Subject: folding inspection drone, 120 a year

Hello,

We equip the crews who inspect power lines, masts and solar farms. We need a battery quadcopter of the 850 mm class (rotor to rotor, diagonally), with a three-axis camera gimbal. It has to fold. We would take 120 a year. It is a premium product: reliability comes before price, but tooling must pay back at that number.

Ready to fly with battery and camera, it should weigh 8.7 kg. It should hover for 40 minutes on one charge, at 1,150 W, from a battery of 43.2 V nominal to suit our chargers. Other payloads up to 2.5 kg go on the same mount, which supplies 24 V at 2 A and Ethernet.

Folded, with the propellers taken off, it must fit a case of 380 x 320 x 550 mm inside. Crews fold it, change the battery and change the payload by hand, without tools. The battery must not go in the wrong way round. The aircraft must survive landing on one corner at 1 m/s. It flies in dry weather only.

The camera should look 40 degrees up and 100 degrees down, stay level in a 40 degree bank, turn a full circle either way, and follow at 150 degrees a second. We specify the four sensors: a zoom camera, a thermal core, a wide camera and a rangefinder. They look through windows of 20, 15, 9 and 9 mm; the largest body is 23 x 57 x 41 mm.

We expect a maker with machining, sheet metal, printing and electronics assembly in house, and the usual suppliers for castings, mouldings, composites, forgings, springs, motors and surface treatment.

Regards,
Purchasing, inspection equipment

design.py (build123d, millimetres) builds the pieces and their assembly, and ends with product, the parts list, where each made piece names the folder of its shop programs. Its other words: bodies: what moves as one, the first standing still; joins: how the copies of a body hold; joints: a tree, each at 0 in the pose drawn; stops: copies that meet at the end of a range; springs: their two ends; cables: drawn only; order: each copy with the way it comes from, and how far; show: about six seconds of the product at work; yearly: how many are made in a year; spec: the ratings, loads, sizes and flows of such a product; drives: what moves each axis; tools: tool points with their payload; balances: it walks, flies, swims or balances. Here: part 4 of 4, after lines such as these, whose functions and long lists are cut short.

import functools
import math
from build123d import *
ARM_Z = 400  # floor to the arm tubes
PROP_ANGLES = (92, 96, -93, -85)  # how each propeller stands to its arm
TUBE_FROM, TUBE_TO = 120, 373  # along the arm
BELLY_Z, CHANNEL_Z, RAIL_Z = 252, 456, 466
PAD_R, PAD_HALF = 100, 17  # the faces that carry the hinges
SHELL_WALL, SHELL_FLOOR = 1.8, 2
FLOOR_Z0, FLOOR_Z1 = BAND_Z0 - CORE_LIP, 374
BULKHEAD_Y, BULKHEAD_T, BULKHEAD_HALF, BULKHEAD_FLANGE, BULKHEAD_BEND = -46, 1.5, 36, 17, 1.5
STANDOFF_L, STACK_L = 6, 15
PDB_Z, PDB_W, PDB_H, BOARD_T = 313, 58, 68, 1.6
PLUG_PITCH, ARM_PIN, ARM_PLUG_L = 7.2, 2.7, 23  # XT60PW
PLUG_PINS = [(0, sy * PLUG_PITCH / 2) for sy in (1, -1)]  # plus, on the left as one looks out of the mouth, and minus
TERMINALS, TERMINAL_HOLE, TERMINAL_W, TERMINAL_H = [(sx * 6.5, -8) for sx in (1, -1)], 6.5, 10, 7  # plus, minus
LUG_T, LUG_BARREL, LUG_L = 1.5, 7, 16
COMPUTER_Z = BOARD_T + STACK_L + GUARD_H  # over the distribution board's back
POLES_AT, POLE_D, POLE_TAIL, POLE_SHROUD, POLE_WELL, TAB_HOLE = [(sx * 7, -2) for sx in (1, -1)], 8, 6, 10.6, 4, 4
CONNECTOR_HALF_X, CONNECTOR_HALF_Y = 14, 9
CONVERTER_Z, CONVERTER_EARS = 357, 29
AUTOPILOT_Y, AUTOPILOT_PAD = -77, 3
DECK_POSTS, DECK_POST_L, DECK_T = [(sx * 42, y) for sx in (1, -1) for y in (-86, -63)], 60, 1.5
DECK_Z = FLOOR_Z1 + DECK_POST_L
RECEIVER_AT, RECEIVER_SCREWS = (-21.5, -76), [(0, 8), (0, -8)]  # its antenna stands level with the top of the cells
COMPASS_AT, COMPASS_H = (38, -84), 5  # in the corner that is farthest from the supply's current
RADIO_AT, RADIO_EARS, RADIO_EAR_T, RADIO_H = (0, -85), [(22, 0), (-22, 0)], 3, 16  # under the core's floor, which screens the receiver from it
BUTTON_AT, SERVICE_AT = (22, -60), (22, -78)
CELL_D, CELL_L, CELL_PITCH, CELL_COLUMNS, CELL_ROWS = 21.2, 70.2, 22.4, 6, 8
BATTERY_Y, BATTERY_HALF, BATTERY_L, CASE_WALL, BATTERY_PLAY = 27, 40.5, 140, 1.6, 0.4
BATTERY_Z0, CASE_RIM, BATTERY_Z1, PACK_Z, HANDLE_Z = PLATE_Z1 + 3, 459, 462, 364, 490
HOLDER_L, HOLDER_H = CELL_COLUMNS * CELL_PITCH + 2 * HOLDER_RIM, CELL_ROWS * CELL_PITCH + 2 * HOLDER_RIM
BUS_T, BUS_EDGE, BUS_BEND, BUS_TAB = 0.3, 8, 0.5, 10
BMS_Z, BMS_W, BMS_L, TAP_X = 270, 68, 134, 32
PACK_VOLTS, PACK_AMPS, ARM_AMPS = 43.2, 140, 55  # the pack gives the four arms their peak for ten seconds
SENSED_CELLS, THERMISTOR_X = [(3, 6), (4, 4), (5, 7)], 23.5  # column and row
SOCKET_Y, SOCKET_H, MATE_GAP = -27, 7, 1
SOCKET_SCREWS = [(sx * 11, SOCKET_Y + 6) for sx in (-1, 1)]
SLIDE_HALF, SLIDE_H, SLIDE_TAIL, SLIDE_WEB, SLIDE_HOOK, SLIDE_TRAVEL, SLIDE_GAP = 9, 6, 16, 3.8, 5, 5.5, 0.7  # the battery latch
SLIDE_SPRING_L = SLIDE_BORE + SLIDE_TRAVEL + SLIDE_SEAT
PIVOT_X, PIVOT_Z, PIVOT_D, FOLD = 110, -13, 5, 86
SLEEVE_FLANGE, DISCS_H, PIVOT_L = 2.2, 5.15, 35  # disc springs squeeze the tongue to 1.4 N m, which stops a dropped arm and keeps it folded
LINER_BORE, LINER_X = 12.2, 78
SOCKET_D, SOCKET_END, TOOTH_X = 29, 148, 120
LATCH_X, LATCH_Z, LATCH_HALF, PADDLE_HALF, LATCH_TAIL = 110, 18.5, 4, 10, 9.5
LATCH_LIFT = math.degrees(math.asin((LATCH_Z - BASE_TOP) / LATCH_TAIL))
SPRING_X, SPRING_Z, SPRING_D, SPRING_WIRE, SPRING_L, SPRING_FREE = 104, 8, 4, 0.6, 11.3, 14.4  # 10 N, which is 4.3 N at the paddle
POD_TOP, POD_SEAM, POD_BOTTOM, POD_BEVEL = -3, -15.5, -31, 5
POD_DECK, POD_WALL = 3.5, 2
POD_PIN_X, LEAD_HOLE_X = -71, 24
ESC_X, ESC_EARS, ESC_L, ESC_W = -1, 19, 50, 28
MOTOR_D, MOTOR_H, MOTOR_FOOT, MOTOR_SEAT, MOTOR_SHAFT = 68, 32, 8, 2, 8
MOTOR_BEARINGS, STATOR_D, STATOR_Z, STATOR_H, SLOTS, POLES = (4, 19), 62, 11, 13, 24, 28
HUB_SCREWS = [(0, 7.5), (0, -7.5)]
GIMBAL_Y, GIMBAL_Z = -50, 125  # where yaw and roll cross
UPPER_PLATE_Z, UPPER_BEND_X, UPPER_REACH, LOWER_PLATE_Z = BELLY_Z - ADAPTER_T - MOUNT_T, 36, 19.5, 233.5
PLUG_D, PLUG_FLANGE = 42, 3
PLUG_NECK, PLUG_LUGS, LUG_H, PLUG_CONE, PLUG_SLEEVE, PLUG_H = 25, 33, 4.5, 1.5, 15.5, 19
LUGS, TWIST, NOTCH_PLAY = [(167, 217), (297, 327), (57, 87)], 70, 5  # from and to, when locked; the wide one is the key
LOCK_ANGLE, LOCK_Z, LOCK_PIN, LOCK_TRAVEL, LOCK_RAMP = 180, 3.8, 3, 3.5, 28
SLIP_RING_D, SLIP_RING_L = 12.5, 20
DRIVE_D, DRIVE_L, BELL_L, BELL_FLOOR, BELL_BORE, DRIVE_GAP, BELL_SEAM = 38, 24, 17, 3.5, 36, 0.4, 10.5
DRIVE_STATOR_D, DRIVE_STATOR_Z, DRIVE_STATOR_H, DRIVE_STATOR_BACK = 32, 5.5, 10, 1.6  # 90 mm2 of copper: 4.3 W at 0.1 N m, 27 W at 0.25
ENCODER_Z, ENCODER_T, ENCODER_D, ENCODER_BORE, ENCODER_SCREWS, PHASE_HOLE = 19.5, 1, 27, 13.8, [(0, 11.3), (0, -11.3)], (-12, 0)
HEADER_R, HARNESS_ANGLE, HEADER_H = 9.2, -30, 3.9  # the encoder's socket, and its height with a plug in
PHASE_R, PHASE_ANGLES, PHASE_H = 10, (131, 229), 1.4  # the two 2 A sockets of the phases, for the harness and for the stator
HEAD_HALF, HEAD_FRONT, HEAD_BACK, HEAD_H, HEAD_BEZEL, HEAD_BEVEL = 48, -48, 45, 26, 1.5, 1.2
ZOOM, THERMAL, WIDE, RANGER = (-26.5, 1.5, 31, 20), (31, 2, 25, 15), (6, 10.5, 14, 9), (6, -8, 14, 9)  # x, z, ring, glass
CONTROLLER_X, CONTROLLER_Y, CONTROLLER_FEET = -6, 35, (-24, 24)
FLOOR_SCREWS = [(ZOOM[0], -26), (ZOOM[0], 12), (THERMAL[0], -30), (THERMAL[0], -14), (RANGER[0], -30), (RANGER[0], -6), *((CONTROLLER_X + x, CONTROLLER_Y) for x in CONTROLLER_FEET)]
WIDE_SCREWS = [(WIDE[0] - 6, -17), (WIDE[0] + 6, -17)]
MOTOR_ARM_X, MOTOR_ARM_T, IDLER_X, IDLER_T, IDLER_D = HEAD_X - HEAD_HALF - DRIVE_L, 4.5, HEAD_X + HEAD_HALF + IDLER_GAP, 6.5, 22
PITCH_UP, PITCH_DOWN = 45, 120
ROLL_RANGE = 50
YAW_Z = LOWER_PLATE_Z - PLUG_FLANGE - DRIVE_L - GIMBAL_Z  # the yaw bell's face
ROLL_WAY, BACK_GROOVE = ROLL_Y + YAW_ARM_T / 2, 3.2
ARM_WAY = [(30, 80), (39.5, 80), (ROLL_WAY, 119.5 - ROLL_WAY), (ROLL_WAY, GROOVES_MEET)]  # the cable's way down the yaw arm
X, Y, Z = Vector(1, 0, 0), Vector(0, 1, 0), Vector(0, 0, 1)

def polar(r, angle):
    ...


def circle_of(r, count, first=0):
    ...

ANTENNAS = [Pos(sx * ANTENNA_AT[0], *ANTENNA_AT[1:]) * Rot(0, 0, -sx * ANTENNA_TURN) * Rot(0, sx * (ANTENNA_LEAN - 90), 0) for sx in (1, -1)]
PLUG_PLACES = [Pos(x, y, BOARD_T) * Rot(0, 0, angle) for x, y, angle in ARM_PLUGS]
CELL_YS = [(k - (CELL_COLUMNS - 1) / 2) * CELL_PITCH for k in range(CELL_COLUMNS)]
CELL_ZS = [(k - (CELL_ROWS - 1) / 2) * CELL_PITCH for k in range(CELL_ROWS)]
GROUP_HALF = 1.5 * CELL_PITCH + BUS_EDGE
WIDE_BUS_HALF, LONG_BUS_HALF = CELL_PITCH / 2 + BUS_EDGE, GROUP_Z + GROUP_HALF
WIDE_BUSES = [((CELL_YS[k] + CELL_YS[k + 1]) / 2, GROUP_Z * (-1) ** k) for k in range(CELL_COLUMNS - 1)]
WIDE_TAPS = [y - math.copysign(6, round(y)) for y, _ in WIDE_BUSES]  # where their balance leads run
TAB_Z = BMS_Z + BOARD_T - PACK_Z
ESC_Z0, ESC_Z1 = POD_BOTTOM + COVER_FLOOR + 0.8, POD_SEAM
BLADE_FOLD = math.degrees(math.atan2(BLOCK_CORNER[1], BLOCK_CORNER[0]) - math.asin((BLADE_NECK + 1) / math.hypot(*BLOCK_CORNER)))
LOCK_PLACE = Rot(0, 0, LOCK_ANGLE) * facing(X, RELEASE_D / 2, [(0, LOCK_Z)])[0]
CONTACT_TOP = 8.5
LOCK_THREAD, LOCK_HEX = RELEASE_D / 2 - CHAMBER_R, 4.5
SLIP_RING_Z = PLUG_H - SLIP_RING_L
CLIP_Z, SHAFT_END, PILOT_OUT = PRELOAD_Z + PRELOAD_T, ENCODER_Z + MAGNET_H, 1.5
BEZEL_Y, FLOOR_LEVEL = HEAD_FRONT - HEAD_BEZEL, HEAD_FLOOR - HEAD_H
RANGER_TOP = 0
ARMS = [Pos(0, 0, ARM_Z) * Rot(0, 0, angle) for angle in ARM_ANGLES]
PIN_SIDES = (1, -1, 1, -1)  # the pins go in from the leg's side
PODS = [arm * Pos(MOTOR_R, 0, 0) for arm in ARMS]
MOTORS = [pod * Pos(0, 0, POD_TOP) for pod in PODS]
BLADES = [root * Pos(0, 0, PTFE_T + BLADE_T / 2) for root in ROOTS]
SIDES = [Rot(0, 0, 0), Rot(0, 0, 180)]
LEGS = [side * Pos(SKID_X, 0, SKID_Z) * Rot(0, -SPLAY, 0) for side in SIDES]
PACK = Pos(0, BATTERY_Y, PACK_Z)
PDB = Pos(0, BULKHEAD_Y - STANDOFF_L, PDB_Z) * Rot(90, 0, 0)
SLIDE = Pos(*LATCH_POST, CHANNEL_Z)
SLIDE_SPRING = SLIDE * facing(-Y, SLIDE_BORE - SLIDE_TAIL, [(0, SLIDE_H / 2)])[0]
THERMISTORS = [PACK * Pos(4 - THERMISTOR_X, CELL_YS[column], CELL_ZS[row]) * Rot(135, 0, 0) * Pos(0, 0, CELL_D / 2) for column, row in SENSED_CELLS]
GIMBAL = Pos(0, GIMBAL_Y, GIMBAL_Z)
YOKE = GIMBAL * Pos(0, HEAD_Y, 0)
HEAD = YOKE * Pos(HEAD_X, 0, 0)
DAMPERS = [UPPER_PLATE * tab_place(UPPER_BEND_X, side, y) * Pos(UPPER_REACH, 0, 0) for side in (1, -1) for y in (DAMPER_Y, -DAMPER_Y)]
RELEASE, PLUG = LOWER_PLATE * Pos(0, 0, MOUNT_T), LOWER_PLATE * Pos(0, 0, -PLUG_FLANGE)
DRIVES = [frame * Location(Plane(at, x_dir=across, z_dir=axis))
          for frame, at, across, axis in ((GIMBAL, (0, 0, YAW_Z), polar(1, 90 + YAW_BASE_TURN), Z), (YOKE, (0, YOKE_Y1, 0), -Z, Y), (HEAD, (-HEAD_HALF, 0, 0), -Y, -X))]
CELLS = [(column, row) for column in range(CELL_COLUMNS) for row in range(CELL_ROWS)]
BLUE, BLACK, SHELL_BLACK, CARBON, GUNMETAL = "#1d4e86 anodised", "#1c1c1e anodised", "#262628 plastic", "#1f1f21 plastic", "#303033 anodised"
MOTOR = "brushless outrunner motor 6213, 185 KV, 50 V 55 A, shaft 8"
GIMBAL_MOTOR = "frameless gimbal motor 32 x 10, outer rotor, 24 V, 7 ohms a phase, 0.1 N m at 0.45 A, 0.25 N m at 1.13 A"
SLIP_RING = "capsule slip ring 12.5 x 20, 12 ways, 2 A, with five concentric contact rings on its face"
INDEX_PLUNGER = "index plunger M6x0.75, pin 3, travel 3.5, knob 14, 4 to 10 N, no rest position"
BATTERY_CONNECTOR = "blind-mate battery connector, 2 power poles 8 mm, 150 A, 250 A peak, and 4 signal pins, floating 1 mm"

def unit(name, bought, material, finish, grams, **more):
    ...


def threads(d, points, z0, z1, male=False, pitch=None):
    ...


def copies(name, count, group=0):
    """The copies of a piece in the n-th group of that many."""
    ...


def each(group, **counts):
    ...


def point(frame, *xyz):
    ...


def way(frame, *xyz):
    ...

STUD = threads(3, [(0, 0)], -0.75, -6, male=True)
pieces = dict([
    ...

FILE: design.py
    unit("Motor bell", MOTOR, "aluminium and steel", GUNMETAL, 122, threads=threads(3, HUB_SCREWS, MOTOR_H + MOTOR_SEAT, MOTOR_H + MOTOR_SEAT - 6.5)),
    unit("Speed controller", "brushless speed controller 12S 50 V 55 A, potted, with bullet sockets for all its leads", "aluminium and FR4", BLACK, 42),
    unit("Thermal pad", "self-adhesive thermal gap pad 40 x 24 x 1", "silicone", "grey rubber", 2),
    unit("Shoulder bolt", "low-head shoulder screw 4 x 14, M3 x 5, 12.9", "alloy steel 12.9", "blackened steel", 2.1, threads=threads(3, [(0, 0)], 0, -5, male=True)),
    unit("Latch bolt", "low-head shoulder screw 4 x 6, M3 x 4 with locking patch, 12.9", "alloy steel 12.9", "blackened steel", 1.3, threads=threads(3, [(0, 0)], 0, -4, male=True)),
    unit("Blade washer", "ptfe washer M4, 4.3 x 9 x 0.8", "ptfe", "dark grey plastic", 0.09),
    unit("Hinge pin", "shoulder screw 5 x 35, M4 with locking patch, 12.9", "alloy steel 12.9", "blackened steel", 7.8, threads=threads(4, [(0, 0)], -PIVOT_L, -PIVOT_L - 8, male=True)),
    unit("Disc springs", "disc spring DIN 2093 A, 10 x 5.2 x 0.5, two opposed packs of five nested, 5.5 free, 1530 N", "spring steel 51CrV4", "blackened steel", 2.2),
    unit("Hinge shim", "shim ring 5 x 10 x 0.5, steel, DIN 988", "steel strip, cold rolled", "steel", 0.23),
    unit("Leg dowel", "hardened dowel pin 4 m6 x 26, steel, ISO 8734", "hardened steel, 60 HRC", "blackened steel", 2.55),
    unit("Latch pin", "headed hinge pin 3 x 20, ground, with a groove for an E-clip", "stainless steel 420", "stainless steel", 1.3),
    unit("Hinge bush", "flanged plain bush 5 x 7 x 5, flange 11, solid bronze", "bronze CuSn8", "bronze", 1.3),
    unit("Hinge cable bush", "nylon tube 13 x 12.2, cut to 37.7", "PA6", "black plastic", 0.7),
    unit("Socket cable bush", "nylon tube 13 x 12.2, cut to 4", "PA6", "black plastic", 0.1),
    unit("Phase cable bush", "nylon tube 2.5 x 1.8, cut to 2.1", "PA6", "black plastic", 0.01),
    unit("Cell", "lithium-ion cell 21700, 3.6 V 5 Ah, high drain 60 A, sleeved, with a fibre insulating ring on the plus end", "nickel-plated steel", "#3f9c6b plastic", 68),
    unit("Thermistor", "insulated thermistor 10k NTC, 10 x 4, on twin leads", "epoxy", "black plastic", 0.2),
    unit("Battery socket", BATTERY_CONNECTOR + ", aircraft half", "PA6 and gold-plated brass", "black plastic", 17, threads=threads(3, [(x, y - SOCKET_Y) for x, y in SOCKET_SCREWS], 0, 5.5)),
    unit("Battery plug", BATTERY_CONNECTOR + ", board half with a screw flange", "PA6 and gold-plated brass", "black plastic", 13.5),
    unit("Arm plug", "XT60PW board socket with its plug, keyed, 60 A peak", "PA6 and gold-plated brass", "yellow plastic", 7),
    unit("Power terminal", "solder-in board terminal M5, 10 x 10 x 7, 160 A, 250 A peak", "tinned brass", "nickel", 4.8, threads=threads(5, [(0, 0)], TERMINAL_H, -BOARD_T)),
    unit("Cable lug", "crimp ring lug M5 for 8 AWG", "tinned copper", "nickel", 2.6),
    unit("Stack standoff", "male-female hexagon standoff M3 x 15 + 6, 5.5 across flats, aluminium", "aluminium", "aluminium", 1.1, threads=STUD + threads(3, [(0, 0)], STACK_L, STACK_L - 6)),
    unit("Deck standoff", "male-female hexagon standoff M3 x 60 + 6, 5.5 across flats, aluminium", "aluminium", "aluminium", 4.2, threads=STUD + threads(3, [(0, 0)], DECK_POST_L, DECK_POST_L - 6)),
    unit("Computer", "companion computer module on its carrier with a 100BASE-T1 port, 24 V 12 W, with heat sink and fan", "aluminium and FR4", "dark grey paint", 85),
    unit("Converter", "DC converter 50 V to 24 V, two short-proof outputs of 1 A and 2 A, the second switched", "aluminium and FR4", "aluminium", 26),
    unit("Autopilot", "autopilot with triple inertial sensors on a carrier with ADS-B receiver and two redundant regulators, 50 V to 5 V 3 A", "aluminium and ABS", "orange plastic", 68),
    unit("Autopilot pad", "self-adhesive damping pad 60 x 28 x 3", "foam", "black foam", 1),
    unit("Satellite receiver", "multi-band RTK satellite receiver with patch antenna, 5 V 1 W", "ABS and ceramic", "light grey plastic", 38, threads=threads(3, RECEIVER_SCREWS, 0, 6)),
    unit("Compass", "self-adhesive three-axis compass module 14 x 14 x 5, 5 V", "ABS and FR4", "black plastic", 2),
    unit("Radio", "control, data and video radio with Ethernet and two antenna sockets, 5 V 4 W", "aluminium and FR4", BLACK, 30),
    unit("Antenna", "self-adhesive dipole antenna 40 x 8, 2.4 GHz, on a coaxial lead", "FR4", "black plastic", 0.8),
    unit("Service port", "sealed USB-C panel socket 12 mm, with cap", "PA6", "black plastic", 4, threads=threads(12, [(0, 0)], 0, -10, male=True, pitch=0.75)),
    unit("Arming button", "lit arming push button 12 mm, 5 V", "aluminium", BLACK, 4, threads=threads(12, [(0, 0)], 0, -10, male=True, pitch=0.75)),
    unit("Button nut", "panel nut M12 x 0.75, 14 across flats", "brass", "nickel", 1, threads=threads(12, [(0, 0)], 0, 2, pitch=0.75)),
    unit("Damper", "gimbal damper ball 17 x 13, necks 8", "silicone", "black rubber", 3),
    unit("Drop pin", "anti-drop pin for damper balls, 3 x 25, head 10", "PA6", "black plastic", 0.3),
    unit("Drop cap", "snap cap 10 for an anti-drop pin", "PA6", "black plastic", 0.1, flexible=True),
    unit("Contact block", "spring contact block, 5 pins on 5 radii, 24 V 2 A, with a keyed socket", "PA6 and gold-plated brass", "black plastic", 2.5),
    unit("Lock body", INDEX_PLUNGER, "steel", "blackened steel", 3, threads=threads(6, [(0, 0)], 0, -LOCK_THREAD, male=True)),
    unit("Lock pin", INDEX_PLUNGER, "steel pin with a PA6 knob", "black plastic", 2.6),
    unit("Release seal", "O-ring 15 x 1.5, silicone, 50 Shore A", "silicone", "black rubber", 0.1),
    unit("Slip ring body", SLIP_RING, "ABS and gold-plated brass", "black plastic", 5),
    unit("Slip ring rotor", SLIP_RING, "ABS and gold-plated brass", "brass", 1.5),
    unit("Drive stator", GIMBAL_MOTOR, "copper on silicon steel", "copper", 34),
    unit("Drive magnets", GIMBAL_MOTOR, "steel ring with neodymium magnets", "nickel", 12.6),
    unit("Encoder magnet", "diametrically magnetised ring magnet 13 x 8 x 3", "neodymium", "nickel", 1.8),
    unit("Preload washer", "wave spring washer 8.1 x 10.5, 1.2 free, 15 N at 0.6", "spring steel", "blackened steel", 0.05, flexible=True),
    unit("Shaft circlip", "shaft circlip DIN 471 8 x 0.8, groove 7.6 x 0.9", "spring steel", "blackened steel", 0.2, flexible=True),
    unit("Zoom window", "coated plane glass window 20 x 1.5", "glass", "#27365c clear", 1.2),
    unit("Thermal window", "plane germanium window 15 x 1.5", "glass", "#55585e paint", 1.4),
    unit("Small window", "coated plane glass window 9 x 1.5", "glass", "#4a4d55 clear", 0.24),
    unit("Zoom camera", "zoom camera block, 10 x optical, 4K, 12 V 3 W", "aluminium and glass", BLACK, 70, threads=threads(2, FLOOR_SCREWS[0:2], FLOOR_LEVEL, FLOOR_LEVEL + 5)),
    unit("Thermal camera", "thermal camera core 640 x 512 with lens, 5 V 1 W", "aluminium and glass", BLACK, 30, threads=threads(2, FLOOR_SCREWS[2:4], FLOOR_LEVEL, FLOOR_LEVEL + 5)),
    unit("Rangefinder", "laser rangefinder module 1200 m, 5 V 1 W", "aluminium and glass", BLACK, 20, threads=threads(2, FLOOR_SCREWS[4:6], FLOOR_LEVEL, FLOOR_LEVEL + 5) + threads(2, WIDE_SCREWS, RANGER_TOP, RANGER_TOP - 5)),
    unit("Wide camera", "wide-angle camera module, 5 V 1 W", "aluminium and glass", BLACK, 8),
    unit("Gimbal controller", "three-axis gimbal controller, 1.5 A a phase, with inertial sensor and video encoder with a 100BASE-T1 port, 24 V 5 W", "FR4", "green", 35, threads=threads(2, [(x, 0) for x in CONTROLLER_FEET], 0, 5)),
])

FOUR = range(4)
WORLD = Location()
BLADE_COPIES = [f"{hand} blade-{n}" for pair in ((1, 2), (3, 4)) for hand in ("Anticlockwise", "Clockwise") for n in pair]
SPIN = (1, -1, 1, -1)  # diagonal rotors turn the same way, so two propellers are of each hand
drive_fixed = lambda k: each(k, Drive_base=1, Phase_cable_bush=1, Drive_stator=1, Drive_bearing_outer=2, Bearing_spacer=1, Encoder_board=1, Encoder_screw=2)
drive_moving = lambda k: each(k, Drive_bell=1, Drive_magnets=1, Drive_shaft=1, Drive_bearing_inner=2, Preload_washer=1, Shaft_circlip=1, Encoder_magnet=1)

bodies = {
    "frame": ["Core-1"],
    "battery": each(0, Battery_case=1, Battery_lid=1, Lid_gasket=1, Battery_screw=4, Pack_foam=2, Terminal_holder=1, Link_holder=1, Cell=len(CELLS), Thermistor=len(SENSED_CELLS),
                    Wide_bus=5, Long_bus=6, Terminal_bus=2, Management_board=1, Battery_plug=1, Pack_screw=4, Pole_screw=4),
    "battery latch": ["Battery latch-1"],
    "gimbal lock": ["Lock pin-1"],
    **{f"latch {k + 1}": each(k, Arm_latch=1) for k in FOUR},
    **{f"arm {k + 1}": each(k, Arm_socket=1, Socket_cable_bush=1, Hinge_bush=2, Pinch_screw=1, Tube_screw=2, Arm_tube=1, Motor_pod=1, Pod_pin=1, Clamp_cap=1, Clamp_screw=4, Pod_cover=1, Pod_screw=4, Speed_controller=1,
                            Controller_screw=2, Thermal_pad=1, Motor_base=1, Motor_stator=1, Motor_bearing=2, Motor_screw=4) for k in FOUR},
    **{f"rotor {k + 1}": each(k, Motor_bell=1, Prop_hub=1, Hub_plate=1, Hub_screw=2, Shoulder_bolt=2, Blade_nut=2, Blade_washer=4, Wave_washer=2) for k in FOUR},
    **{f"blade {k + 1}": [copy] for k, copy in enumerate(BLADE_COPIES)},
    "yaw link": drive_moving(0) + drive_fixed(1) + each(0, Slip_ring_rotor=1, Yaw_arm=1, Yaw_screw=4, Drive_screw=3),
    "yoke": drive_moving(1) + drive_fixed(2) + each(0, Yoke_bar=1, Motor_arm=1, Idler_arm=1, Bell_screw=4, Yoke_screw=4, Idler_bearing_outer=1) + each(1, Drive_screw=3),
    "head": drive_moving(2) + each(2, Bell_screw=2) + each(0, Camera_housing=1, Camera_lid=1, Head_screw=12, Trunnion=1, Trunnion_screw=2, Idler_bearing_inner=1, Zoom_window=1, Thermal_window=1, Small_window=2,
                                                           Zoom_camera=1, Thermal_camera=1, Rangefinder=1, Wide_camera=1, Wide_camera_screw=2, Gimbal_controller=1, Balance_weight=1, Weight_screw=1),
}


def joined(how, piece, *others):
    return [[other, piece, how] for other in others]


def buses_of(column, row):
    """The plates that are welded to a cell's two ends."""
    link = column - (column + row // 4 + 1) % 2
    return [f"Long bus-{column + 1}", "Terminal bus-1" if link < 0 else "Terminal bus-2" if link == CELL_COLUMNS - 1 else f"Wide bus-{link + 1}"]


# Screws and studs in metal go in with medium threadlocker, which is no join of its own here
joins = [
    *joined("press", "Belly plate-1", *copies("Clinch nut", 4)), *joined("press", "Bulkhead-1", *each(1, Clinch_nut=4), *copies("Clinch standoff", 6)),
    *joined("glue", "Belly plate-1", *copies("Battery rest", 4)),
    *joined("glue", "Autopilot pad-1", "Core-1", "Autopilot-1"), *joined("glue", "Upper cover-1", "Compass-1"), *joined("glue", "Lower shell-1", *copies("Antenna", 2)),
    *joined("press", "Core-1", *copies("Hinge dowel", 4)),
    *joined("solder", "Distribution board-1", *copies("Power terminal", 2), *copies("Arm plug", 4)), *joined("solder", "Management board-1", "Battery plug-1", *copies("Terminal bus", 2)),
    *(join for k, cell in enumerate(CELLS) for join in joined("weld", f"Cell-{k + 1}", *buses_of(*cell))), *joined("glue", "Battery lid-1", "Lid gasket-1", *copies("Pack foam", 2)),
    *(join for k, cell in enumerate(SENSED_CELLS) for join in joined("glue", f"Cell-{CELLS.index(cell) + 1}", f"Thermistor-{k + 1}")),
    *(join for k in FOUR for join in (*joined("press", f"Arm socket-{k + 1}", *each(k, Hinge_bush=2)), *joined("snap", f"Latch pin-{k + 1}", f"Latch clip-{k + 1}"),
                                      *joined("press", f"Hinge base-{k + 1}", f"Pivot nut-{k + 1}"), *joined("press", f"Motor pod-{k + 1}", f"Pod pin-{k + 1}"),
                                      *joined("clamp", f"Arm tube-{k + 1}", *each(k, Arm_socket=1, Clamp_cap=1)), *joined("glue", f"Pod cover-{k + 1}", f"Thermal pad-{k + 1}"),
                                      *joined("glue", f"Hinge base-{k + 1}", f"Hinge cable bush-{k + 1}"), *joined("glue", f"Arm socket-{k + 1}", f"Socket cable bush-{k + 1}"))),
    *(join for k in (0, 1) for join in (*joined("glue", f"Leg socket-{k + 1}", f"Leg tube-{k + 1}"), *joined("press", f"Leg socket-{k + 1}", f"Leg pin-{2 * k + 1}", *each(k, Leg_dowel=2)),
                                        *joined("press", f"Tee fitting-{k + 1}", f"Leg pin-{2 * k + 2}"), *joined("clamp", f"Tee fitting-{k + 1}", *each(k, Skid_tube=1, Leg_tube=1)),
                                        *joined("press", f"Leg bracket-{k + 1}", *each(k, Leg_dowel=2)), *joined("press", f"Skid tube-{k + 1}", *each(k, Bumper=2)))),
    *(join for plate in ("Upper damper plate-1", "Lower damper plate-1") for join in joined("snap", plate, *copies("Damper", 4))),
    *(join for k in FOUR for join in (*joined("press", f"Damper-{k + 1}", f"Drop pin-{k + 1}"), *joined("snap", f"Drop pin-{k + 1}", f"Drop cap-{k + 1}"))),
    *joined("glue", "Release socket-1", "Contact block-1"), *joined("press", "Release socket-1", "Twist stop-1"), *joined("glue", "Release plug-1", "Slip ring body-1"), *joined("glue", "Drive shaft-1", "Slip ring rotor-1"),
    *(join for k in range(3) for join in (*joined("press", f"Drive base-{k + 1}", *each(k, Drive_bearing_outer=2)), *joined("glue", f"Drive base-{k + 1}", *each(k, Drive_stator=1, Phase_cable_bush=1)),
                                          *joined("glue", f"Drive bell-{k + 1}", f"Drive magnets-{k + 1}"), *joined("press", f"Drive shaft-{k + 1}", f"Drive bell-{k + 1}"),
                                          *joined("snap", f"Drive shaft-{k + 1}", f"Shaft circlip-{k + 1}"), *joined("glue", f"Drive shaft-{k + 1}", *each(k, Drive_bearing_inner=2, Encoder_magnet=1)))),
    *joined("press", "Idler arm-1", "Idler bearing outer-1"), *joined("glue", "Trunnion-1", "Idler bearing inner-1"),
    *joined("glue", "Camera housing-1", *each(0, Zoom_window=1, Thermal_window=1, Small_window=2)),
]


def hinge(name, on, moves, frame, at, axis, **more):
    return {"name": name, "type": "hinge", "on": on, "moves": moves, "at": point(frame, *at), "axis": way(frame, *axis), **more}

joints = [
    {"name": "battery latch", "type": "slide", "on": "frame", "moves": "battery latch", "at": point(SLIDE, 0, -SLIDE_TAIL / 2, SLIDE_H / 2), "axis": [0, -1, 0], "range": [0, SLIDE_TRAVEL]},
    {"name": "gimbal lock", "type": "slide", "on": "frame", "moves": "gimbal lock", "at": point(RELEASE * LOCK_PLACE, 0, 0, 0), "axis": way(LOCK_PLACE, *Z), "range": [0, LOCK_TRAVEL]},
    {"name": "battery", "type": "slide", "on": "frame", "moves": "battery", "at": [0, BATTERY_Y, ARM_Z], "axis": [0, 0, 1], "range": [0, RAIL_Z - BATTERY_Z0], "comes_out": True, "holds_by": "hand", "after": {"battery latch": SLIDE_TRAVEL}},
    *(hinge(f"latch {k + 1}", "frame", f"latch {k + 1}", ARMS[k], (LATCH_X, 0, LATCH_Z), -Y, range=[0, LATCH_LIFT]) for k in FOUR),
    *(hinge(f"fold {k + 1}", "frame", f"arm {k + 1}", ARMS[k], (PIVOT_X, 0, PIVOT_Z), Y, range=[0, FOLD], after={f"latch {k + 1}": LATCH_LIFT}, holds_by=each(k, Arm_latch=1, Arm_socket=1)) for k in FOUR),
    *(hinge(f"rotor {k + 1}", f"arm {k + 1}", f"rotor {k + 1}", MOTORS[k], (0, 0, STATOR_Z), Z) for k in FOUR),
    *(hinge(f"blade {k + 1}", f"rotor {k // 2 + 1}", f"blade {k + 1}", BLADES[k], (0, 0, 0), Z, range=[-BLADE_FOLD, BLADE_FOLD], holds_by=[f"Blade washer-{2 * k + 2}", BLADE_COPIES[k]]) for k in range(8)),
    hinge("yaw", "frame", "yaw link", DRIVES[0], (0, 0, 10), Z, range=[-360, 360]),
    hinge("roll", "yaw link", "yoke", DRIVES[1], (0, 0, 10), Z, range=[-ROLL_RANGE, ROLL_RANGE]),
    hinge("pitch", "yoke", "head", DRIVES[2], (0, 0, 10), Z, range=[-PITCH_DOWN, PITCH_UP]),
]
stops = [
    {"joint": "battery", "at": 0, "between": ["Battery case-1", "Battery rest-1"]},
    {"joint": "battery latch", "at": 0, "between": ["Battery latch-1", "Latch bolt-1"]}, {"joint": "battery latch", "at": SLIDE_TRAVEL, "between": ["Battery latch-1", "Upper cover-1"]},
    *({"joint": f"latch {k + 1}", "at": 0, "between": each(k, Arm_latch=1, Arm_socket=1)} for k in FOUR),
    *({"joint": f"latch {k + 1}", "at": LATCH_LIFT, "between": each(k, Arm_latch=1, Hinge_base=1)} for k in FOUR),
    *({"joint": f"fold {k + 1}", "at": at, "between": each(k, Arm_socket=1, Hinge_base=1)} for k in FOUR for at in (0, FOLD)),
    *({"joint": f"blade {k + 1}", "at": at, "between": [BLADE_COPIES[k], f"Prop hub-{k // 2 + 1}"]} for k in range(8) for at in (-BLADE_FOLD, BLADE_FOLD)),
]
drives = [
    *({"joint": f"rotor {k + 1}", "by": each(k, Motor_stator=1, Motor_bell=1), "rated": 1.5, "peak": 2.8, "speed": 36000, "brake": False} for k in FOUR),  # 55 A at 185 rpm/V; 6,000 rpm under load
    *({"joint": name, "by": each(k, Drive_stator=1, Drive_magnets=1), "rated": 0.1, "peak": 0.25, "speed": 200, "brake": False} for k, name in enumerate(("yaw", "roll", "pitch"))),
]

# Supply rails
#   43.2 V, 140 A, 220 A for ten seconds: 48 cells (12S4P, 240 A) -> management board (cell taps, three thermistors on the cells; shunts, switches and a 200 A fuse in the minus pole)
#     -> blind-mate connector -> two 8 AWG leads -> bolted terminals and shunts of the distribution board
#   43.2 V, 4 x 55 A peak: distribution board -> XT60 plugs -> two 14 AWG leads through each hinge and tube -> speed controller -> three phase leads -> motor
#   24 V: distribution board's 3 A fuse -> converter -> 1 A output to the computer and its fan; 2 A output -> payload lead -> contact block -> slip ring -> gimbal controller
#   24 V, 2 A in the gimbal: 11 W of cameras and controller; each drive 4.3 W (0.45 A) rated and 27 W (1.13 A) at its peak, which the controller gives to one axis at a time: 47 W.
#     The phases have 2 A plugs of their own on each encoder board and 2 A ways in the slip ring; the encoders' 3.3 V lines have a separate plug.
#   5 V, 3 A: distribution board's 1 A fuse -> the autopilot's own two regulators -> autopilot, satellite receiver, compass, radio, arming button
# Signals
#   Each speed controller takes a twisted lead from the autopilot and stops its motor without it; the rotors have no encoders or brakes.
#   The distribution board's voltage and current go to the autopilot, which holds the ten-second mean to 140 A and takes the current's field off the compass's reading.
#   The gimbal controller drives the three gimbal motors and reads their encoder boards through the hollow shafts, and feeds the four camera modules.
#   The payload's five contacts are ground, 24 V, a 100BASE-T1 Ethernet pair, and a presence pin that switches the 24 V on.
#   Video goes to the computer in the payload lead, and from there by Ethernet to the radio; the service port is the computer's USB.
#   A loop in the battery socket wakes the management board; it charges the controllers' capacitors through 11 ohms for 0.15 s, and only then switches the pack on. Its data go through an optocoupler to the autopilot.
#   The arming button or the radio's kill command cuts all four throttle signals; lifting the battery isolates everything.
# The arm leads run through each fold in a braided sleeve, and hang in loops beside the battery, which give the 20 mm that a fold draws.
# Cable ties, the silicone that keeps the gimbal harness in its grooves, and the small plugs are left off; a bundle is one cable
RED, DARK, GREY = "red rubber", "black rubber", "grey rubber"


def run(body, frame, *stations):
    return [[body, point(frame, *at), [round(v, 4) for v in Vector(way(frame, *heading)).normalized()]] for at, heading in stations]


def cable(d, finish, *runs):
    return {"d": d, "finish": finish, "through": [station for part in runs for station in part]}


def sided(side, *stations):
    return [((side * x, y, z), (side * u, v, w)) for (x, y, z), (u, v, w) in stations]


def arm_cables(k):
    arm, side, rear = f"arm {k + 1}", (1, 1, -1, -1)[k], k in (1, 2)
    inboard = 1 if k % 2 else -1  # the side of the arm that lies nearer the battery
    sleeved = lambda v, z: run("frame", ARMS[k], ((LINER_X, v, z), X), ((PAD_R, v, z), X)) + run(arm, ARMS[k], ((TOOTH_X, v, z), X), ((SOCKET_END, v, z), X))
    found = [cable(8, DARK, sleeved(0, 0))]
    for pin, v, finish in zip(PLUG_PINS, (1.75, -1.75), (RED, DARK)):
        lane, start = int(inboard * v < 0), run("frame", PDB * PLUG_PLACES[k], ((ARM_PLUG_L, pin[1], 4), X))
        x, z = 51.5 + 3.8 * lane, start[0][1][2]
        loop = [((x, -4, 324), Z), ((x, -26, 354), (0, -0.5, 1))] if rear else [((x, -28, 340), Z), ((x, -41, 362), (0, -0.4, 1))]
        upper = [((x, -30, FLOOR_Z0), (0, 0.1, 1)), ((x, -14, 394), Y), ((x, 36, ARM_Z - 1.3), Y)] if rear else [((46 + 2.6 * lane, -43.5 + 2.8 * lane, 382), Z)]
        found.append(cable(3.4, finish, start, run("frame", WORLD, *sided(side, ((x, -44, z + 1), Y), *loop, *upper)), sleeved(v, -1.3),
                           run(arm, ARMS[k], ((TUBE_TO - 2, v, -3.6), X)), run(arm, PODS[k], ((-40, v * 1.4, -10.5), (1, 0, -1)), ((ESC_X - ESC_L / 2, v * 2, -22), (1, 0, -0.6)))))
    top = FLOOR_Z1 + AUTOPILOT_PAD + 11
    start = [((26, -66, top), Z), ((37, -52, 407), (1, 1, 0)), ((53, -28, 406), Y), ((53, 5, 436), Y), ((53, 39, 403), Y)]
    if not rear:
        start = [((32, -66, top), Z), ((39, -54, 402), (0.7, 1, 0.3)), ((46, -36, 424), Y), ((49, -24, 413), -Z), ((49, -38, 402), -Y)]
    found.append(cable(1.8, GREY, run("frame", WORLD, *sided(side, *start)), sleeved(0, 2.2),
                       run(arm, ARMS[k], ((TUBE_TO - 2, 6, -3.6), X)), run(arm, PODS[k], ((-40, 7, -10.5), (1, 0, -1)), ((ESC_X - ESC_L / 2, 9, -22), (1, 0, -0.6)))))
    for x, y in circle_of(1.6, 3):
        found.append(cable(2.4, DARK, run(arm, PODS[k], ((LEAD_HOLE_X - 2 + x, y, ESC_Z1), Z), ((LEAD_HOLE_X + x - 0.5, y, POD_TOP - POD_DECK), Z), ((LEAD_HOLE_X + x - 0.5, y, POD_TOP + STATOR_Z - 2.5), Z))))
    return found


def balance_lead(side, y, z):
    x, under = side * (CELL_L / 2 + BUS_T), -HOLDER_H / 2
    return cable(0.8, GREY, run("battery", PACK, ((x, y, z), (side, 0, -1)), ((side * 37.7, y, z - 6), -Z), ((side * 37.7, y, under + 1.5), -Z), ((side * TAP_X, y, TAB_Z), (-side, 0, -0.3))))


THERMISTOR_PADS = [(THERMISTOR_X, max(CELL_YS[column] - CELL_PITCH / 2, 8)) for column, _ in SENSED_CELLS]


def thermistor_lead(k):
    """Down the gap between two columns of cells."""
    (column, row), (x, y) = SENSED_CELLS[k], THERMISTOR_PADS[k]
    gap = CELL_YS[column] - CELL_PITCH / 2
    return cable(0.8, GREY, run("battery", THERMISTORS[k], ((-4, 0, 1.5), Z)),
                 run("battery", PACK, ((-x, gap, CELL_ZS[row] - CELL_PITCH / 2 - 3), -Z), ((-x, gap, 7 - HOLDER_H / 2), -Z), ((-x, y, TAB_Z), (0, (y - gap) / 3, -1))))


PITCH_X = MOTOR_ARM_X - 2.2
TO_HEAD = run("yoke", YOKE, ((PITCH_X + 5.5, -1, 0), X)) + run("head", HEAD, ((-HEAD_HALF - 2, -1, 0), X), ((2 - HEAD_HALF, -1, 0), X), ((7.5 - HEAD_HALF, 4.5, 0), Y), ((7.5 - HEAD_HALF, 27.5, 0), Y),
                                                               ((CONTROLLER_X - 27, CONTROLLER_Y, 0), X), ((CONTROLLER_X - 24, CONTROLLER_Y, 0), X))
TO_YOKE = run("yoke", YOKE, ((1.2, 64, 0), -Y), ((1.2, 62.7, 0), -Y), ((-4.3, 57.2, 0), -X), ((PITCH_X + 5.5, 57.2, 0), -X), ((PITCH_X, 51.7, 0), -Y), ((PITCH_X, 4.5, 0), -Y))
DOWN_YAW_ARM = run("yaw link", GIMBAL, ((0, 0, YAW_Z + DRIVE_L + SLIP_RING_Z - 6), -Z), ((0, -1.2, YAW_Z + 2.5), -Z), ((0, 4.3, YAW_Z - 3), Y), ((0, 31, ARM_WAY[0][1]), Y), ((0, 42, 77.5), (0, 1, -1)),
                   ((0, ROLL_WAY - 2.5, ARM_WAY[2][1] + 2.5), (0, 1, -1)), ((0, ROLL_WAY, ARM_WAY[2][1] - 4), -Z), ((0, ROLL_WAY, 4.5), -Z), ((0, ROLL_WAY - 5.5, -1), -Y))
HEADER_TOP, PHASE_TOP = (ENCODER_Z + ENCODER_T + height for height in (HEADER_H, PHASE_H))
HARNESS_FRAMES, PHASE_FRAMES = ([drive * Rot(0, 0, angle) for drive in DRIVES] for angle in (HARNESS_ANGLE, PHASE_ANGLES[0]))
encoder_lead = lambda body, k: run(body, HARNESS_FRAMES[k], ((HEADER_R - 1, 0, HEADER_TOP), (-1, 0, 0.5)), ((4, 0, HEADER_TOP + 0.5), -X), ((1.2, 0, SHAFT_END - 0.4), -Z))
phase_start = lambda body, k: run(body, PHASE_FRAMES[k], ((PHASE_R - 0.5, 0, PHASE_TOP), (-0.6, 0, 1)))
phase_lead = lambda body, k: phase_start(body, k) + run(body, PHASE_FRAMES[k], ((4.6, 0, HEADER_TOP + 0.4), -X), ((1.5, 0, SHAFT_END - 0.8), -Z))
CONVERTER_FACE = BULKHEAD_Y - STANDOFF_L
AUTOPILOT_TOP = FLOOR_Z1 + AUTOPILOT_PAD + 11
riser = lambda side, x, z: sided(side, ((45.5, -52, 362), Z), ((45.5, -50, 378), Z), ((x + 7, -47, z), -X), ((x, AUTOPILOT_Y + 20, z), -Y))

COMPUTER_FACE, SOCKET_FACE, PAYLOAD_PLUG_Z = CONVERTER_FACE - COMPUTER_Z - BOARD_T, SOCKET_Y - CONNECTOR_HALF_Y, LOWER_PLATE_Z - PLUG_FLANGE + PLUG_H + CONTACT_TOP - 2
COMPUTER_SIDE = COMPUTER_FACE - 3.8  # the middle of its sockets
main_lead = lambda k: run("frame", WORLD, ((POLES_AT[k][0], SOCKET_FACE, 259.5), -Y), ((POLES_AT[k][0], -41, 259.5), -Y)) + run("frame", PDB, ((TERMINALS[k][0], TERMINALS[k][1] - LUG_L, BOARD_T + TERMINAL_H + LUG_BARREL / 2), Y))
antenna_lead = lambda k, side: run("frame", WORLD, *sided(side, ((18, RADIO_AT[1] - 4, 360), X), ((38, -90, 346), -Z), ((39, -90, 305), -Z), ((44, -88, 298), X))) + run("frame", ANTENNAS[k], ((-8 * side, 0, 3), side * X), ((0, 0, 0.8), (side, 0, -0.5)))

cables = [
    *(cable(6.3, finish, main_lead(k)) for k, finish in enumerate((RED, DARK))),
    *(lead for k in FOUR for lead in arm_cables(k)),
    *(cable(1.6, finish, run("frame", PDB, ((x, 27, BOARD_T), Z), ((x, 33, 7.5), Y), ((x, CONVERTER_Z - PDB_Z - 8, 7.5), Y))) for x, finish in ((-2.5, RED), (2.5, DARK))),
    cable(2, DARK, run("frame", WORLD, ((14, CONVERTER_FACE - 13, CONVERTER_Z - 3), -Y), ((14, COMPUTER_SIDE, 345), -Z), ((14, COMPUTER_SIDE, PDB_Z + 24), -Z))),
    cable(2, DARK, run("frame", WORLD, ((12, CONVERTER_FACE - BOARD_T, PDB_Z + 26), -Y), ((20, -63, 336), X), ((36, -62, 338), (1, 0.2, 0.3)), *riser(1, 28, 386))),
    cable(2, GREY, run("frame", WORLD, ((-28, COMPUTER_SIDE, 334), -X), ((-44, -64, 346), (0, 0.7, 1)), *riser(-1, 28, 386))),
    cable(1.6, GREY, run("frame", WORLD, ((-14, CONVERTER_FACE - BOARD_T, PDB_Z + 24), -Y), ((-21, -63, 336), -X), ((-36, -62, 338), (-1, 0.2, 0.3)), *riser(-1, 20, 389))),
    cable(1.6, GREY, run("frame", WORLD, ((11.5, SOCKET_FACE, 261.5), -Y), ((12, -49, 263), -Y), ((20, -58, 268), X), ((43, -52, 292), Z), ((43, -50, 345), Z), *riser(1, 20, 389))),
    # The payload's two leads lie in a loop, so that their plug can be drawn out through the shell
    cable(3, DARK, run("frame", WORLD, ((0, CONVERTER_FACE, CONVERTER_Z), (0, 0.4, -1)), ((0, -49.75, 345), -Z), ((0, -49.1, 283), -Z), ((0, -58.1, 274), -Y), ((0, -64, 274), -Y), ((0, -73, 265), -Z),
                       ((0, -64, PAYLOAD_PLUG_Z), Y), ((0, GIMBAL_Y - 5, PAYLOAD_PLUG_Z), Y))),
    cable(1.4, GREY, run("frame", WORLD, ((-16, COMPUTER_FACE, PDB_Z - 29), -Y), ((-14, -81, 276), -Z), ((-7, -74, 263.5), (0.4, 0.8, -1)), ((-2.3, -62, PAYLOAD_PLUG_Z), Y), ((-2.3, GIMBAL_Y - 5, PAYLOAD_PLUG_Z), Y))),
    cable(2, DARK, run("frame", WORLD, ((-8, RADIO_AT[1], PDB_Z + 24), Z), ((-8, RADIO_AT[1], FLOOR_Z0 - RADIO_H), Z))),  # video, from computer to radio
    cable(2, GREY, run("frame", WORLD, ((-18, RADIO_AT[1] + 5, 360), -X), ((-38, -68, 352), (-0.6, 1, 0)), *riser(-1, 12, 386))),
    *(cable(1.2, DARK, antenna_lead(k, side)) for k, side in enumerate((1, -1))),
    cable(2, GREY, run("frame", WORLD, ((26, -84, AUTOPILOT_TOP), Z), ((24, -84, 420), Z), ((15, -84, DECK_Z + 2), (-0.6, 0, 1)), ((RECEIVER_AT[0] + 17, -86, DECK_Z + 8), -X))),
    cable(1.6, GREY, run("frame", WORLD, ((32, -84, AUTOPILOT_TOP), Z), ((28, -66, 418), Z), ((*BUTTON_AT, CHANNEL_Z - 14), Z))),
    cable(1.6, GREY, run("frame", WORLD, ((32, -89, AUTOPILOT_TOP), Z), ((32, -84, DECK_Z + 2), Z), ((*COMPASS_AT, CHANNEL_Z - SHELL_FLOOR - COMPASS_H), Z))),
    cable(2, DARK, run("frame", WORLD, ((28, COMPUTER_SIDE, 334), X), ((44, -64, 346), (0, 0.7, 1)), ((45.5, -52, 362), Z), ((45.5, -50, 378), Z), ((36, -52, 404), (-0.6, -0.5, 1)), ((*SERVICE_AT, CHANNEL_Z - 14), Z))),
    *(thermistor_lead(k) for k in range(len(SENSED_CELLS))),
    *(balance_lead(1, y, z - GROUP_HALF + 10) for y, (_, z) in zip(WIDE_TAPS, WIDE_BUSES)), *(balance_lead(-1, y, 10 - LONG_BUS_HALF) for y in CELL_YS),
    cable(1.6, DARK, DOWN_YAW_ARM, TO_YOKE, TO_HEAD),
    cable(0.8, GREY, run("frame", HARNESS_FRAMES[0], ((HEADER_R - 0.5, 0, HEADER_TOP), (-1, 0, 0.3)), ((SLIP_RING_D / 2, 0, HEADER_TOP + 0.4), -X))),
    cable(1, RED, phase_start("frame", 0), run("frame", PHASE_FRAMES[0], ((SLIP_RING_D / 2, 0, HEADER_TOP), (-1, 0, 0.3)))),
    *(cable(d, finish, lead("yaw link", 1), TO_YOKE, TO_HEAD) for d, finish, lead in ((0.8, GREY, encoder_lead), (1, RED, phase_lead))),
    *(cable(d, finish, lead("yoke", 2), TO_HEAD[1:]) for d, finish, lead in ((0.8, GREY, encoder_lead), (1, RED, phase_lead))),
    *(cable(1, RED, run(body, DRIVES[k], ((*PHASE_HOLE, DRIVE_STATOR_Z + DRIVE_STATOR_H + 1.5), Z), ((*PHASE_HOLE, ENCODER_Z + 0.5), Z), ((-10.7, -3, PHASE_TOP + 1.2), (0.6, -0.8, 0)),
                        ((*polar(PHASE_R, PHASE_ANGLES[1]), PHASE_TOP), (0.6, -0.6, -0.4)))) for k, body in enumerate(("frame", "yaw link", "yoke"))),
    *(cable(1.2, GREY, run("head", HEAD, ((x, y, z), Y), ((x, CONTROLLER_Y - 6, z), Y))) for x, y, z in ((ZOOM[0], 22, 8), (THERMAL[0] - 9, 0, 5), (RANGER[0], 2, -10), (WIDE[0], -22, 12))),
]


def step(names, heading=Z, travel=30, frame=WORLD, **more):
    return {"put": [names] if isinstance(names, str) else names, "from": way(frame, *heading), "travel": travel, **more}


def group(name, first, *steps):
    return {"group": name, "steps": [{"put": [first] if isinstance(first, str) else first}, *steps]}


def arm_steps(k):
    """The leads are fed outward from the core, bullet ends first, once the arm is hinged on and while its pod is still open."""
    a, n, side = ARMS[k], k + 1, PIN_SIDES[k] * Y
    one = lambda name, heading, travel=30: step(f"{name}-{n}", heading, travel, a)
    some = lambda name, count, heading=Z, travel=30: step(copies(name, count, k), heading, travel, a)
    return [one("Hinge dowel", X), group(f"base {n}", f"Hinge base-{n}", one("Pivot nut", -side)), step(f"@base {n}", X, 30, a), some("Hinge screw", 4, X), one("Hinge cable bush", X, 45),
            group(f"socket {n}", f"Arm socket-{n}", step(f"Hinge bush-{2 * n - 1}", Y, 15, a), step(f"Hinge bush-{2 * n}", -Y, 15, a), one("Socket cable bush", -X)),
            group(f"arm {n}", f"Motor pod-{n}", step(each(k, Motor_base=1, Motor_stator=1, Motor_bearing=2, Motor_bell=1)), some("Motor screw", 4, -Z), one("Pod pin", Z), one("Arm tube", Z, 50), one("Clamp cap", Z, 50),
                  some("Clamp screw", 4), step(f"@socket {n}", -X, 40, a), step(f"Tube screw-{2 * n - 1}", Y, 15, a), step(f"Tube screw-{2 * n}", -Y, 15, a), one("Pinch screw", Y)),
            step(f"@arm {n}", X, 30, a), one("Pivot sleeve", side, 15), one("Hinge shim", side, 15), one("Disc springs", side, 15), one("Hinge pin", side, 45),
            one("Latch spring", Z), one("Arm latch", Z), one("Latch pin", side, 25), one("Latch clip", -X, 10),
            one("Speed controller", -Z), some("Controller screw", 2, -Z), one("Thermal pad", -Z), one("Pod cover", -Z), some("Pod screw", 4, -Z)]


def propeller_steps(k):
    washers = copies("Blade washer", 4, k)
    return [group(f"propeller {k + 1}", f"Prop hub-{k + 1}", step(each(k, Shoulder_bolt=2), -Z), step(washers[::2]), step(BLADE_COPIES[2 * k:2 * k + 2]), step(washers[1::2]), step(each(k, Wave_washer=2)),
                  step(f"Hub plate-{k + 1}"), step(each(k, Blade_nut=2))),
            step(f"@propeller {k + 1}"), step(each(k, Hub_screw=2))]


def leg_steps(k):
    leg, n, bumpers = LEGS[k], k + 1, copies("Bumper", 2, k)
    one = lambda name, heading, travel=40: step(f"{name}-{n}", heading, travel, leg)
    return [group(f"leg {n}", f"Tee fitting-{n}", one("Skid tube", Y, 160), step(bumpers[0], Y, 40, leg), step(bumpers[1], -Y, 40, leg), one("Leg tube", Z), step(f"Leg pin-{2 * n}", X, 40, leg), one("Tee screw", X),
                  one("Leg socket", Z), step(f"Leg pin-{2 * n - 1}", Y, 40, leg), step(f"Leg bracket-{n}", -X, 40, SIDES[k]), step(each(k, Leg_dowel=2), Y, 40, leg)),
            step(f"@leg {n}", X, 40, SIDES[k]), step(each(k, Bracket_screw=4), X, 60, SIDES[k])]


def drive_steps(k):
    d, n = DRIVES[k], k + 1
    one = lambda name, heading=Z: step(f"{name}-{n}", heading, 30, d)
    bearing = lambda j: step([f"Drive bearing outer-{2 * k + j}", f"Drive bearing inner-{2 * k + j}"], Z, 30, d)
    return [group(f"bell {n}", f"Drive bell-{n}", one("Drive magnets"), one("Drive shaft", -Z)),
            group(f"drive {n}", f"Drive base-{n}", bearing(1), one("Bearing spacer"), bearing(2), one("Phase cable bush"), one("Drive stator", -Z), step(f"@bell {n}", -Z, 30, d),
                  one("Preload washer"), one("Shaft circlip"), one("Encoder magnet"), one("Encoder board"),
                  step(each(k, Encoder_screw=2), Z, 20, d))]


order = [
    {"put": ["Core-1"]}, step(copies("Upper post", 5), Z, 50), step(copies("Lower post", 4), -Z), step("Post nut-1", -Z),
    group("power board", "Distribution board-1", step(each(0, Power_terminal=2, Arm_plug=4), -Y)),
    group("bulkhead", "Bulkhead-1", step(["Clinch nut-5", "Clinch nut-6"], Z, 10), step(["Clinch nut-7", "Clinch nut-8"], -Z, 10), step(copies("Clinch standoff", 6), Y, 15), step("@power board", -Y), step(copies("Stack standoff", 4), -Y),
          step("Converter-1", -Y), step(copies("Board screw", 2), -Y)),
    step("@bulkhead", -Y, 70), step(copies("Bulkhead screw", 2), Z, 60),
    group("belly", "Belly plate-1", step(copies("Clinch nut", 4)), step(copies("Battery rest", 4)), step("Battery socket-1"), step(copies("Socket screw", 2), -Z),
          step(copies("Guide pin", 2)), step(each(2, Belly_screw=2), -Z)),
    step("@belly", -Z), step(copies("Belly screw", 4), -Z), step(copies("Cable lug", 2), -Y), step(copies("Terminal screw", 2), -Y),
    step("Radio-1", -Z), step(copies("Radio screw", 2), -Z), step("Terminal guard-1", -Y), step("Computer-1", -Y), step(copies("Computer screw", 4), -Y),
    *(s for k in FOUR for s in arm_steps(k)),
    step("Autopilot pad-1", Z, 60), step("Autopilot-1", Z, 60), step(copies("Deck standoff", 4), Z, 60),
    group("deck", "Avionics deck-1", step("Satellite receiver-1"), step(each(2, Deck_screw=2), -Z)), step("@deck", Z, 50), step(copies("Deck screw", 4)),
    group("shell", "Lower shell-1", *(step(f"Antenna-{k + 1}", Z, 20, ANTENNAS[k]) for k in (0, 1))), step("@shell", -Z, 130), step(copies("Shell screw", 2), -Z),
    group("cover", "Upper cover-1", step(["Arming button-1", "Service port-1"]), step(copies("Button nut", 2), -Z, 50), step("Compass-1", -Z, 50)), step("@cover", Z, 60), step(copies("Cover screw", 4)),
    *(s for k in (0, 1) for s in leg_steps(k)),
    step("Payload adapter-1", -Z), step("Upper damper plate-1", -Z), step(each(0, Front_mount_screw=2, Rear_mount_screw=2), -Z),
    group("release", "Lower damper plate-1", step("Release socket-1"), step("Twist stop-1"), step(copies("Release screw", 3)), step("Contact block-1")),
    step("@release", -Z),  # with the payload lead drawn out through the shell and plugged in
    *(step(f"{name}-{k + 1}", heading, 27, DAMPERS[k]) for k in FOUR for name, heading in (("Damper", -Z), ("Drop pin", Z), ("Drop cap", -Z))),
    *(s for k in range(3) for s in drive_steps(k)),
    group("yoke bar", "Yoke bar-1", step("@drive 2", Y), step(copies("Bell screw", 4), -Y)),
    group("idler arm", "Idler arm-1", step(["Idler bearing outer-1", "Idler bearing inner-1"], -X)),
    group("plug", "Release plug-1", step(["Slip ring body-1", "Slip ring rotor-1"]), step("Release seal-1")),
    # The harness is threaded through the shafts before its plugs are pressed on; each is plugged in before its drive is closed, and the head is closed last
    group("yaw arm", "Yaw arm-1", step("@drive 1"), step(copies("Yaw screw", 4), -Z), step("@plug"), step(copies("Plug screw", 3))),
    group("gimbal", "Camera housing-1", step(each(0, Zoom_window=1, Thermal_window=1, Small_window=2), -Y), step("@drive 3", -X), step(each(2, Bell_screw=2), X, 12),
          step(each(0, Zoom_camera=1, Thermal_camera=1, Rangefinder=1, Gimbal_controller=1, Balance_weight=1), Z, 55), step(each(0, Head_screw=8, Weight_screw=1), -Z), step("Wide camera-1"), step(copies("Wide camera screw", 2)),
          step("Trunnion-1", X), step(copies("Trunnion screw", 2), X), step("Motor arm-1", -X), step(each(1, Drive_screw=3), -X),
          step("@yoke bar", X), step("@idler arm", X), step(each(0, Yoke_screw=2), -X), step(each(1, Yoke_screw=2), X), step("@yaw arm", Y, 130), step(copies("Drive screw", 3), Y),
          step("Camera lid-1"), step(each(2, Head_screw=4))),
    step("@gimbal", -Z, 25, turn={"at": [0, GIMBAL_Y, LOWER_PLATE_Z], "axis": [0, 0, 1], "angle": -TWIST}), step(["Lock body-1", "Lock pin-1"], Z, 15, LOCK_PLACE),
    group("management board", "Management board-1", step("Battery plug-1", -Z)),
    group("pack", "Link holder-1", step(copies("Cell", len(CELLS)), X), step(copies("Thermistor", len(SENSED_CELLS)), X, 65), step("Terminal holder-1", X, 40), step(copies("Long bus", 6), -X), step(each(0, Wide_bus=5, Terminal_bus=2), X), step("@management board", -Z),
          step(each(0, Pack_screw=4, Pole_screw=4), -Z)),
    group("lid", "Battery lid-1", step(each(0, Pack_foam=2, Lid_gasket=1), -Z)),
    group("battery", "Battery case-1", step("@pack", Z, 210), step("@lid"), step(each(0, Battery_screw=2), Y), step(each(1, Battery_screw=2), -Y)),
    step("@battery", Z, 220), group("slide", "Battery latch-1", step("Slide spring-1", -Y)), step("@slide"), step("Latch bolt-1"),
    *(s for k in FOUR for s in propeller_steps(k)),
]

rotors = lambda turns: {f"rotor {k + 1}": SPIN[k] * 360 * turns for k in FOUR}
all_four = lambda name, value: {f"{name} {k + 1}": value for k in FOUR}
blades = lambda angle: {f"blade {k + 1}": angle * (-1) ** k * math.copysign(1, PROP_ANGLES[k // 2]) for k in range(8)}
show = [
    {"move": {**rotors(3), "pitch": -80, "yaw": 70}, "seconds": 1.3, "steady": True},
    {"move": {**rotors(6), "pitch": 35, "yaw": -110, "roll": 30}, "seconds": 1.3, "steady": True},
    {"move": {**rotors(8), "pitch": 0, "yaw": 0, "roll": 0}, "seconds": 1, "steady": True},
    {"move": {**blades(78), **all_four("latch", LATCH_LIFT)}, "seconds": 0.6},
    {"move": all_four("fold", FOLD), "seconds": 1},
    {"move": all_four("fold", 0), "seconds": 1},
    {"move": {**blades(0), **all_four("latch", 0)}, "seconds": 0.6},
]

product = {
    "name": "Folding inspection quadcopter with gimbal camera", "yearly": 120, "balances": True,
    "pieces": pieces, "bodies": bodies, "joins": joins, "joints": joints, "stops": stops, "drives": drives, "cables": cables, "order": order, "show": show,
    "springs": [{"copy": f"Latch spring-{k + 1}", "from": ["frame", point(ARMS[k], SPRING_X, 0, SPRING_Z)], "to": [f"latch {k + 1}", point(ARMS[k], SPRING_X, 0, SPRING_Z + SPRING_L)]} for k in FOUR]
               + [{"copy": "Slide spring-1", "from": ["battery latch", point(SLIDE_SPRING, 0, 0, 0)], "to": ["frame", point(SLIDE_SPRING, 0, 0, SLIDE_SPRING_L)]}],
    "tools": [{"on": "Release socket-1", "at": point(RELEASE, 0, 0, 0), "payload_kg": 2.5}],
    "spec": {"grams": 8700,
             "size": [None, None, HANDLE_Z], "volts": PACK_VOLTS, "watts": 1150, "run_hours": 0.67,
             "loads": [{"on": "Release socket-1", "newtons": 25, "way": [0, 0, -1]}, *({"on": f"Motor base-{k + 1}", "newtons": 64, "way": [0, 0, 1]} for k in FOUR)]},
}
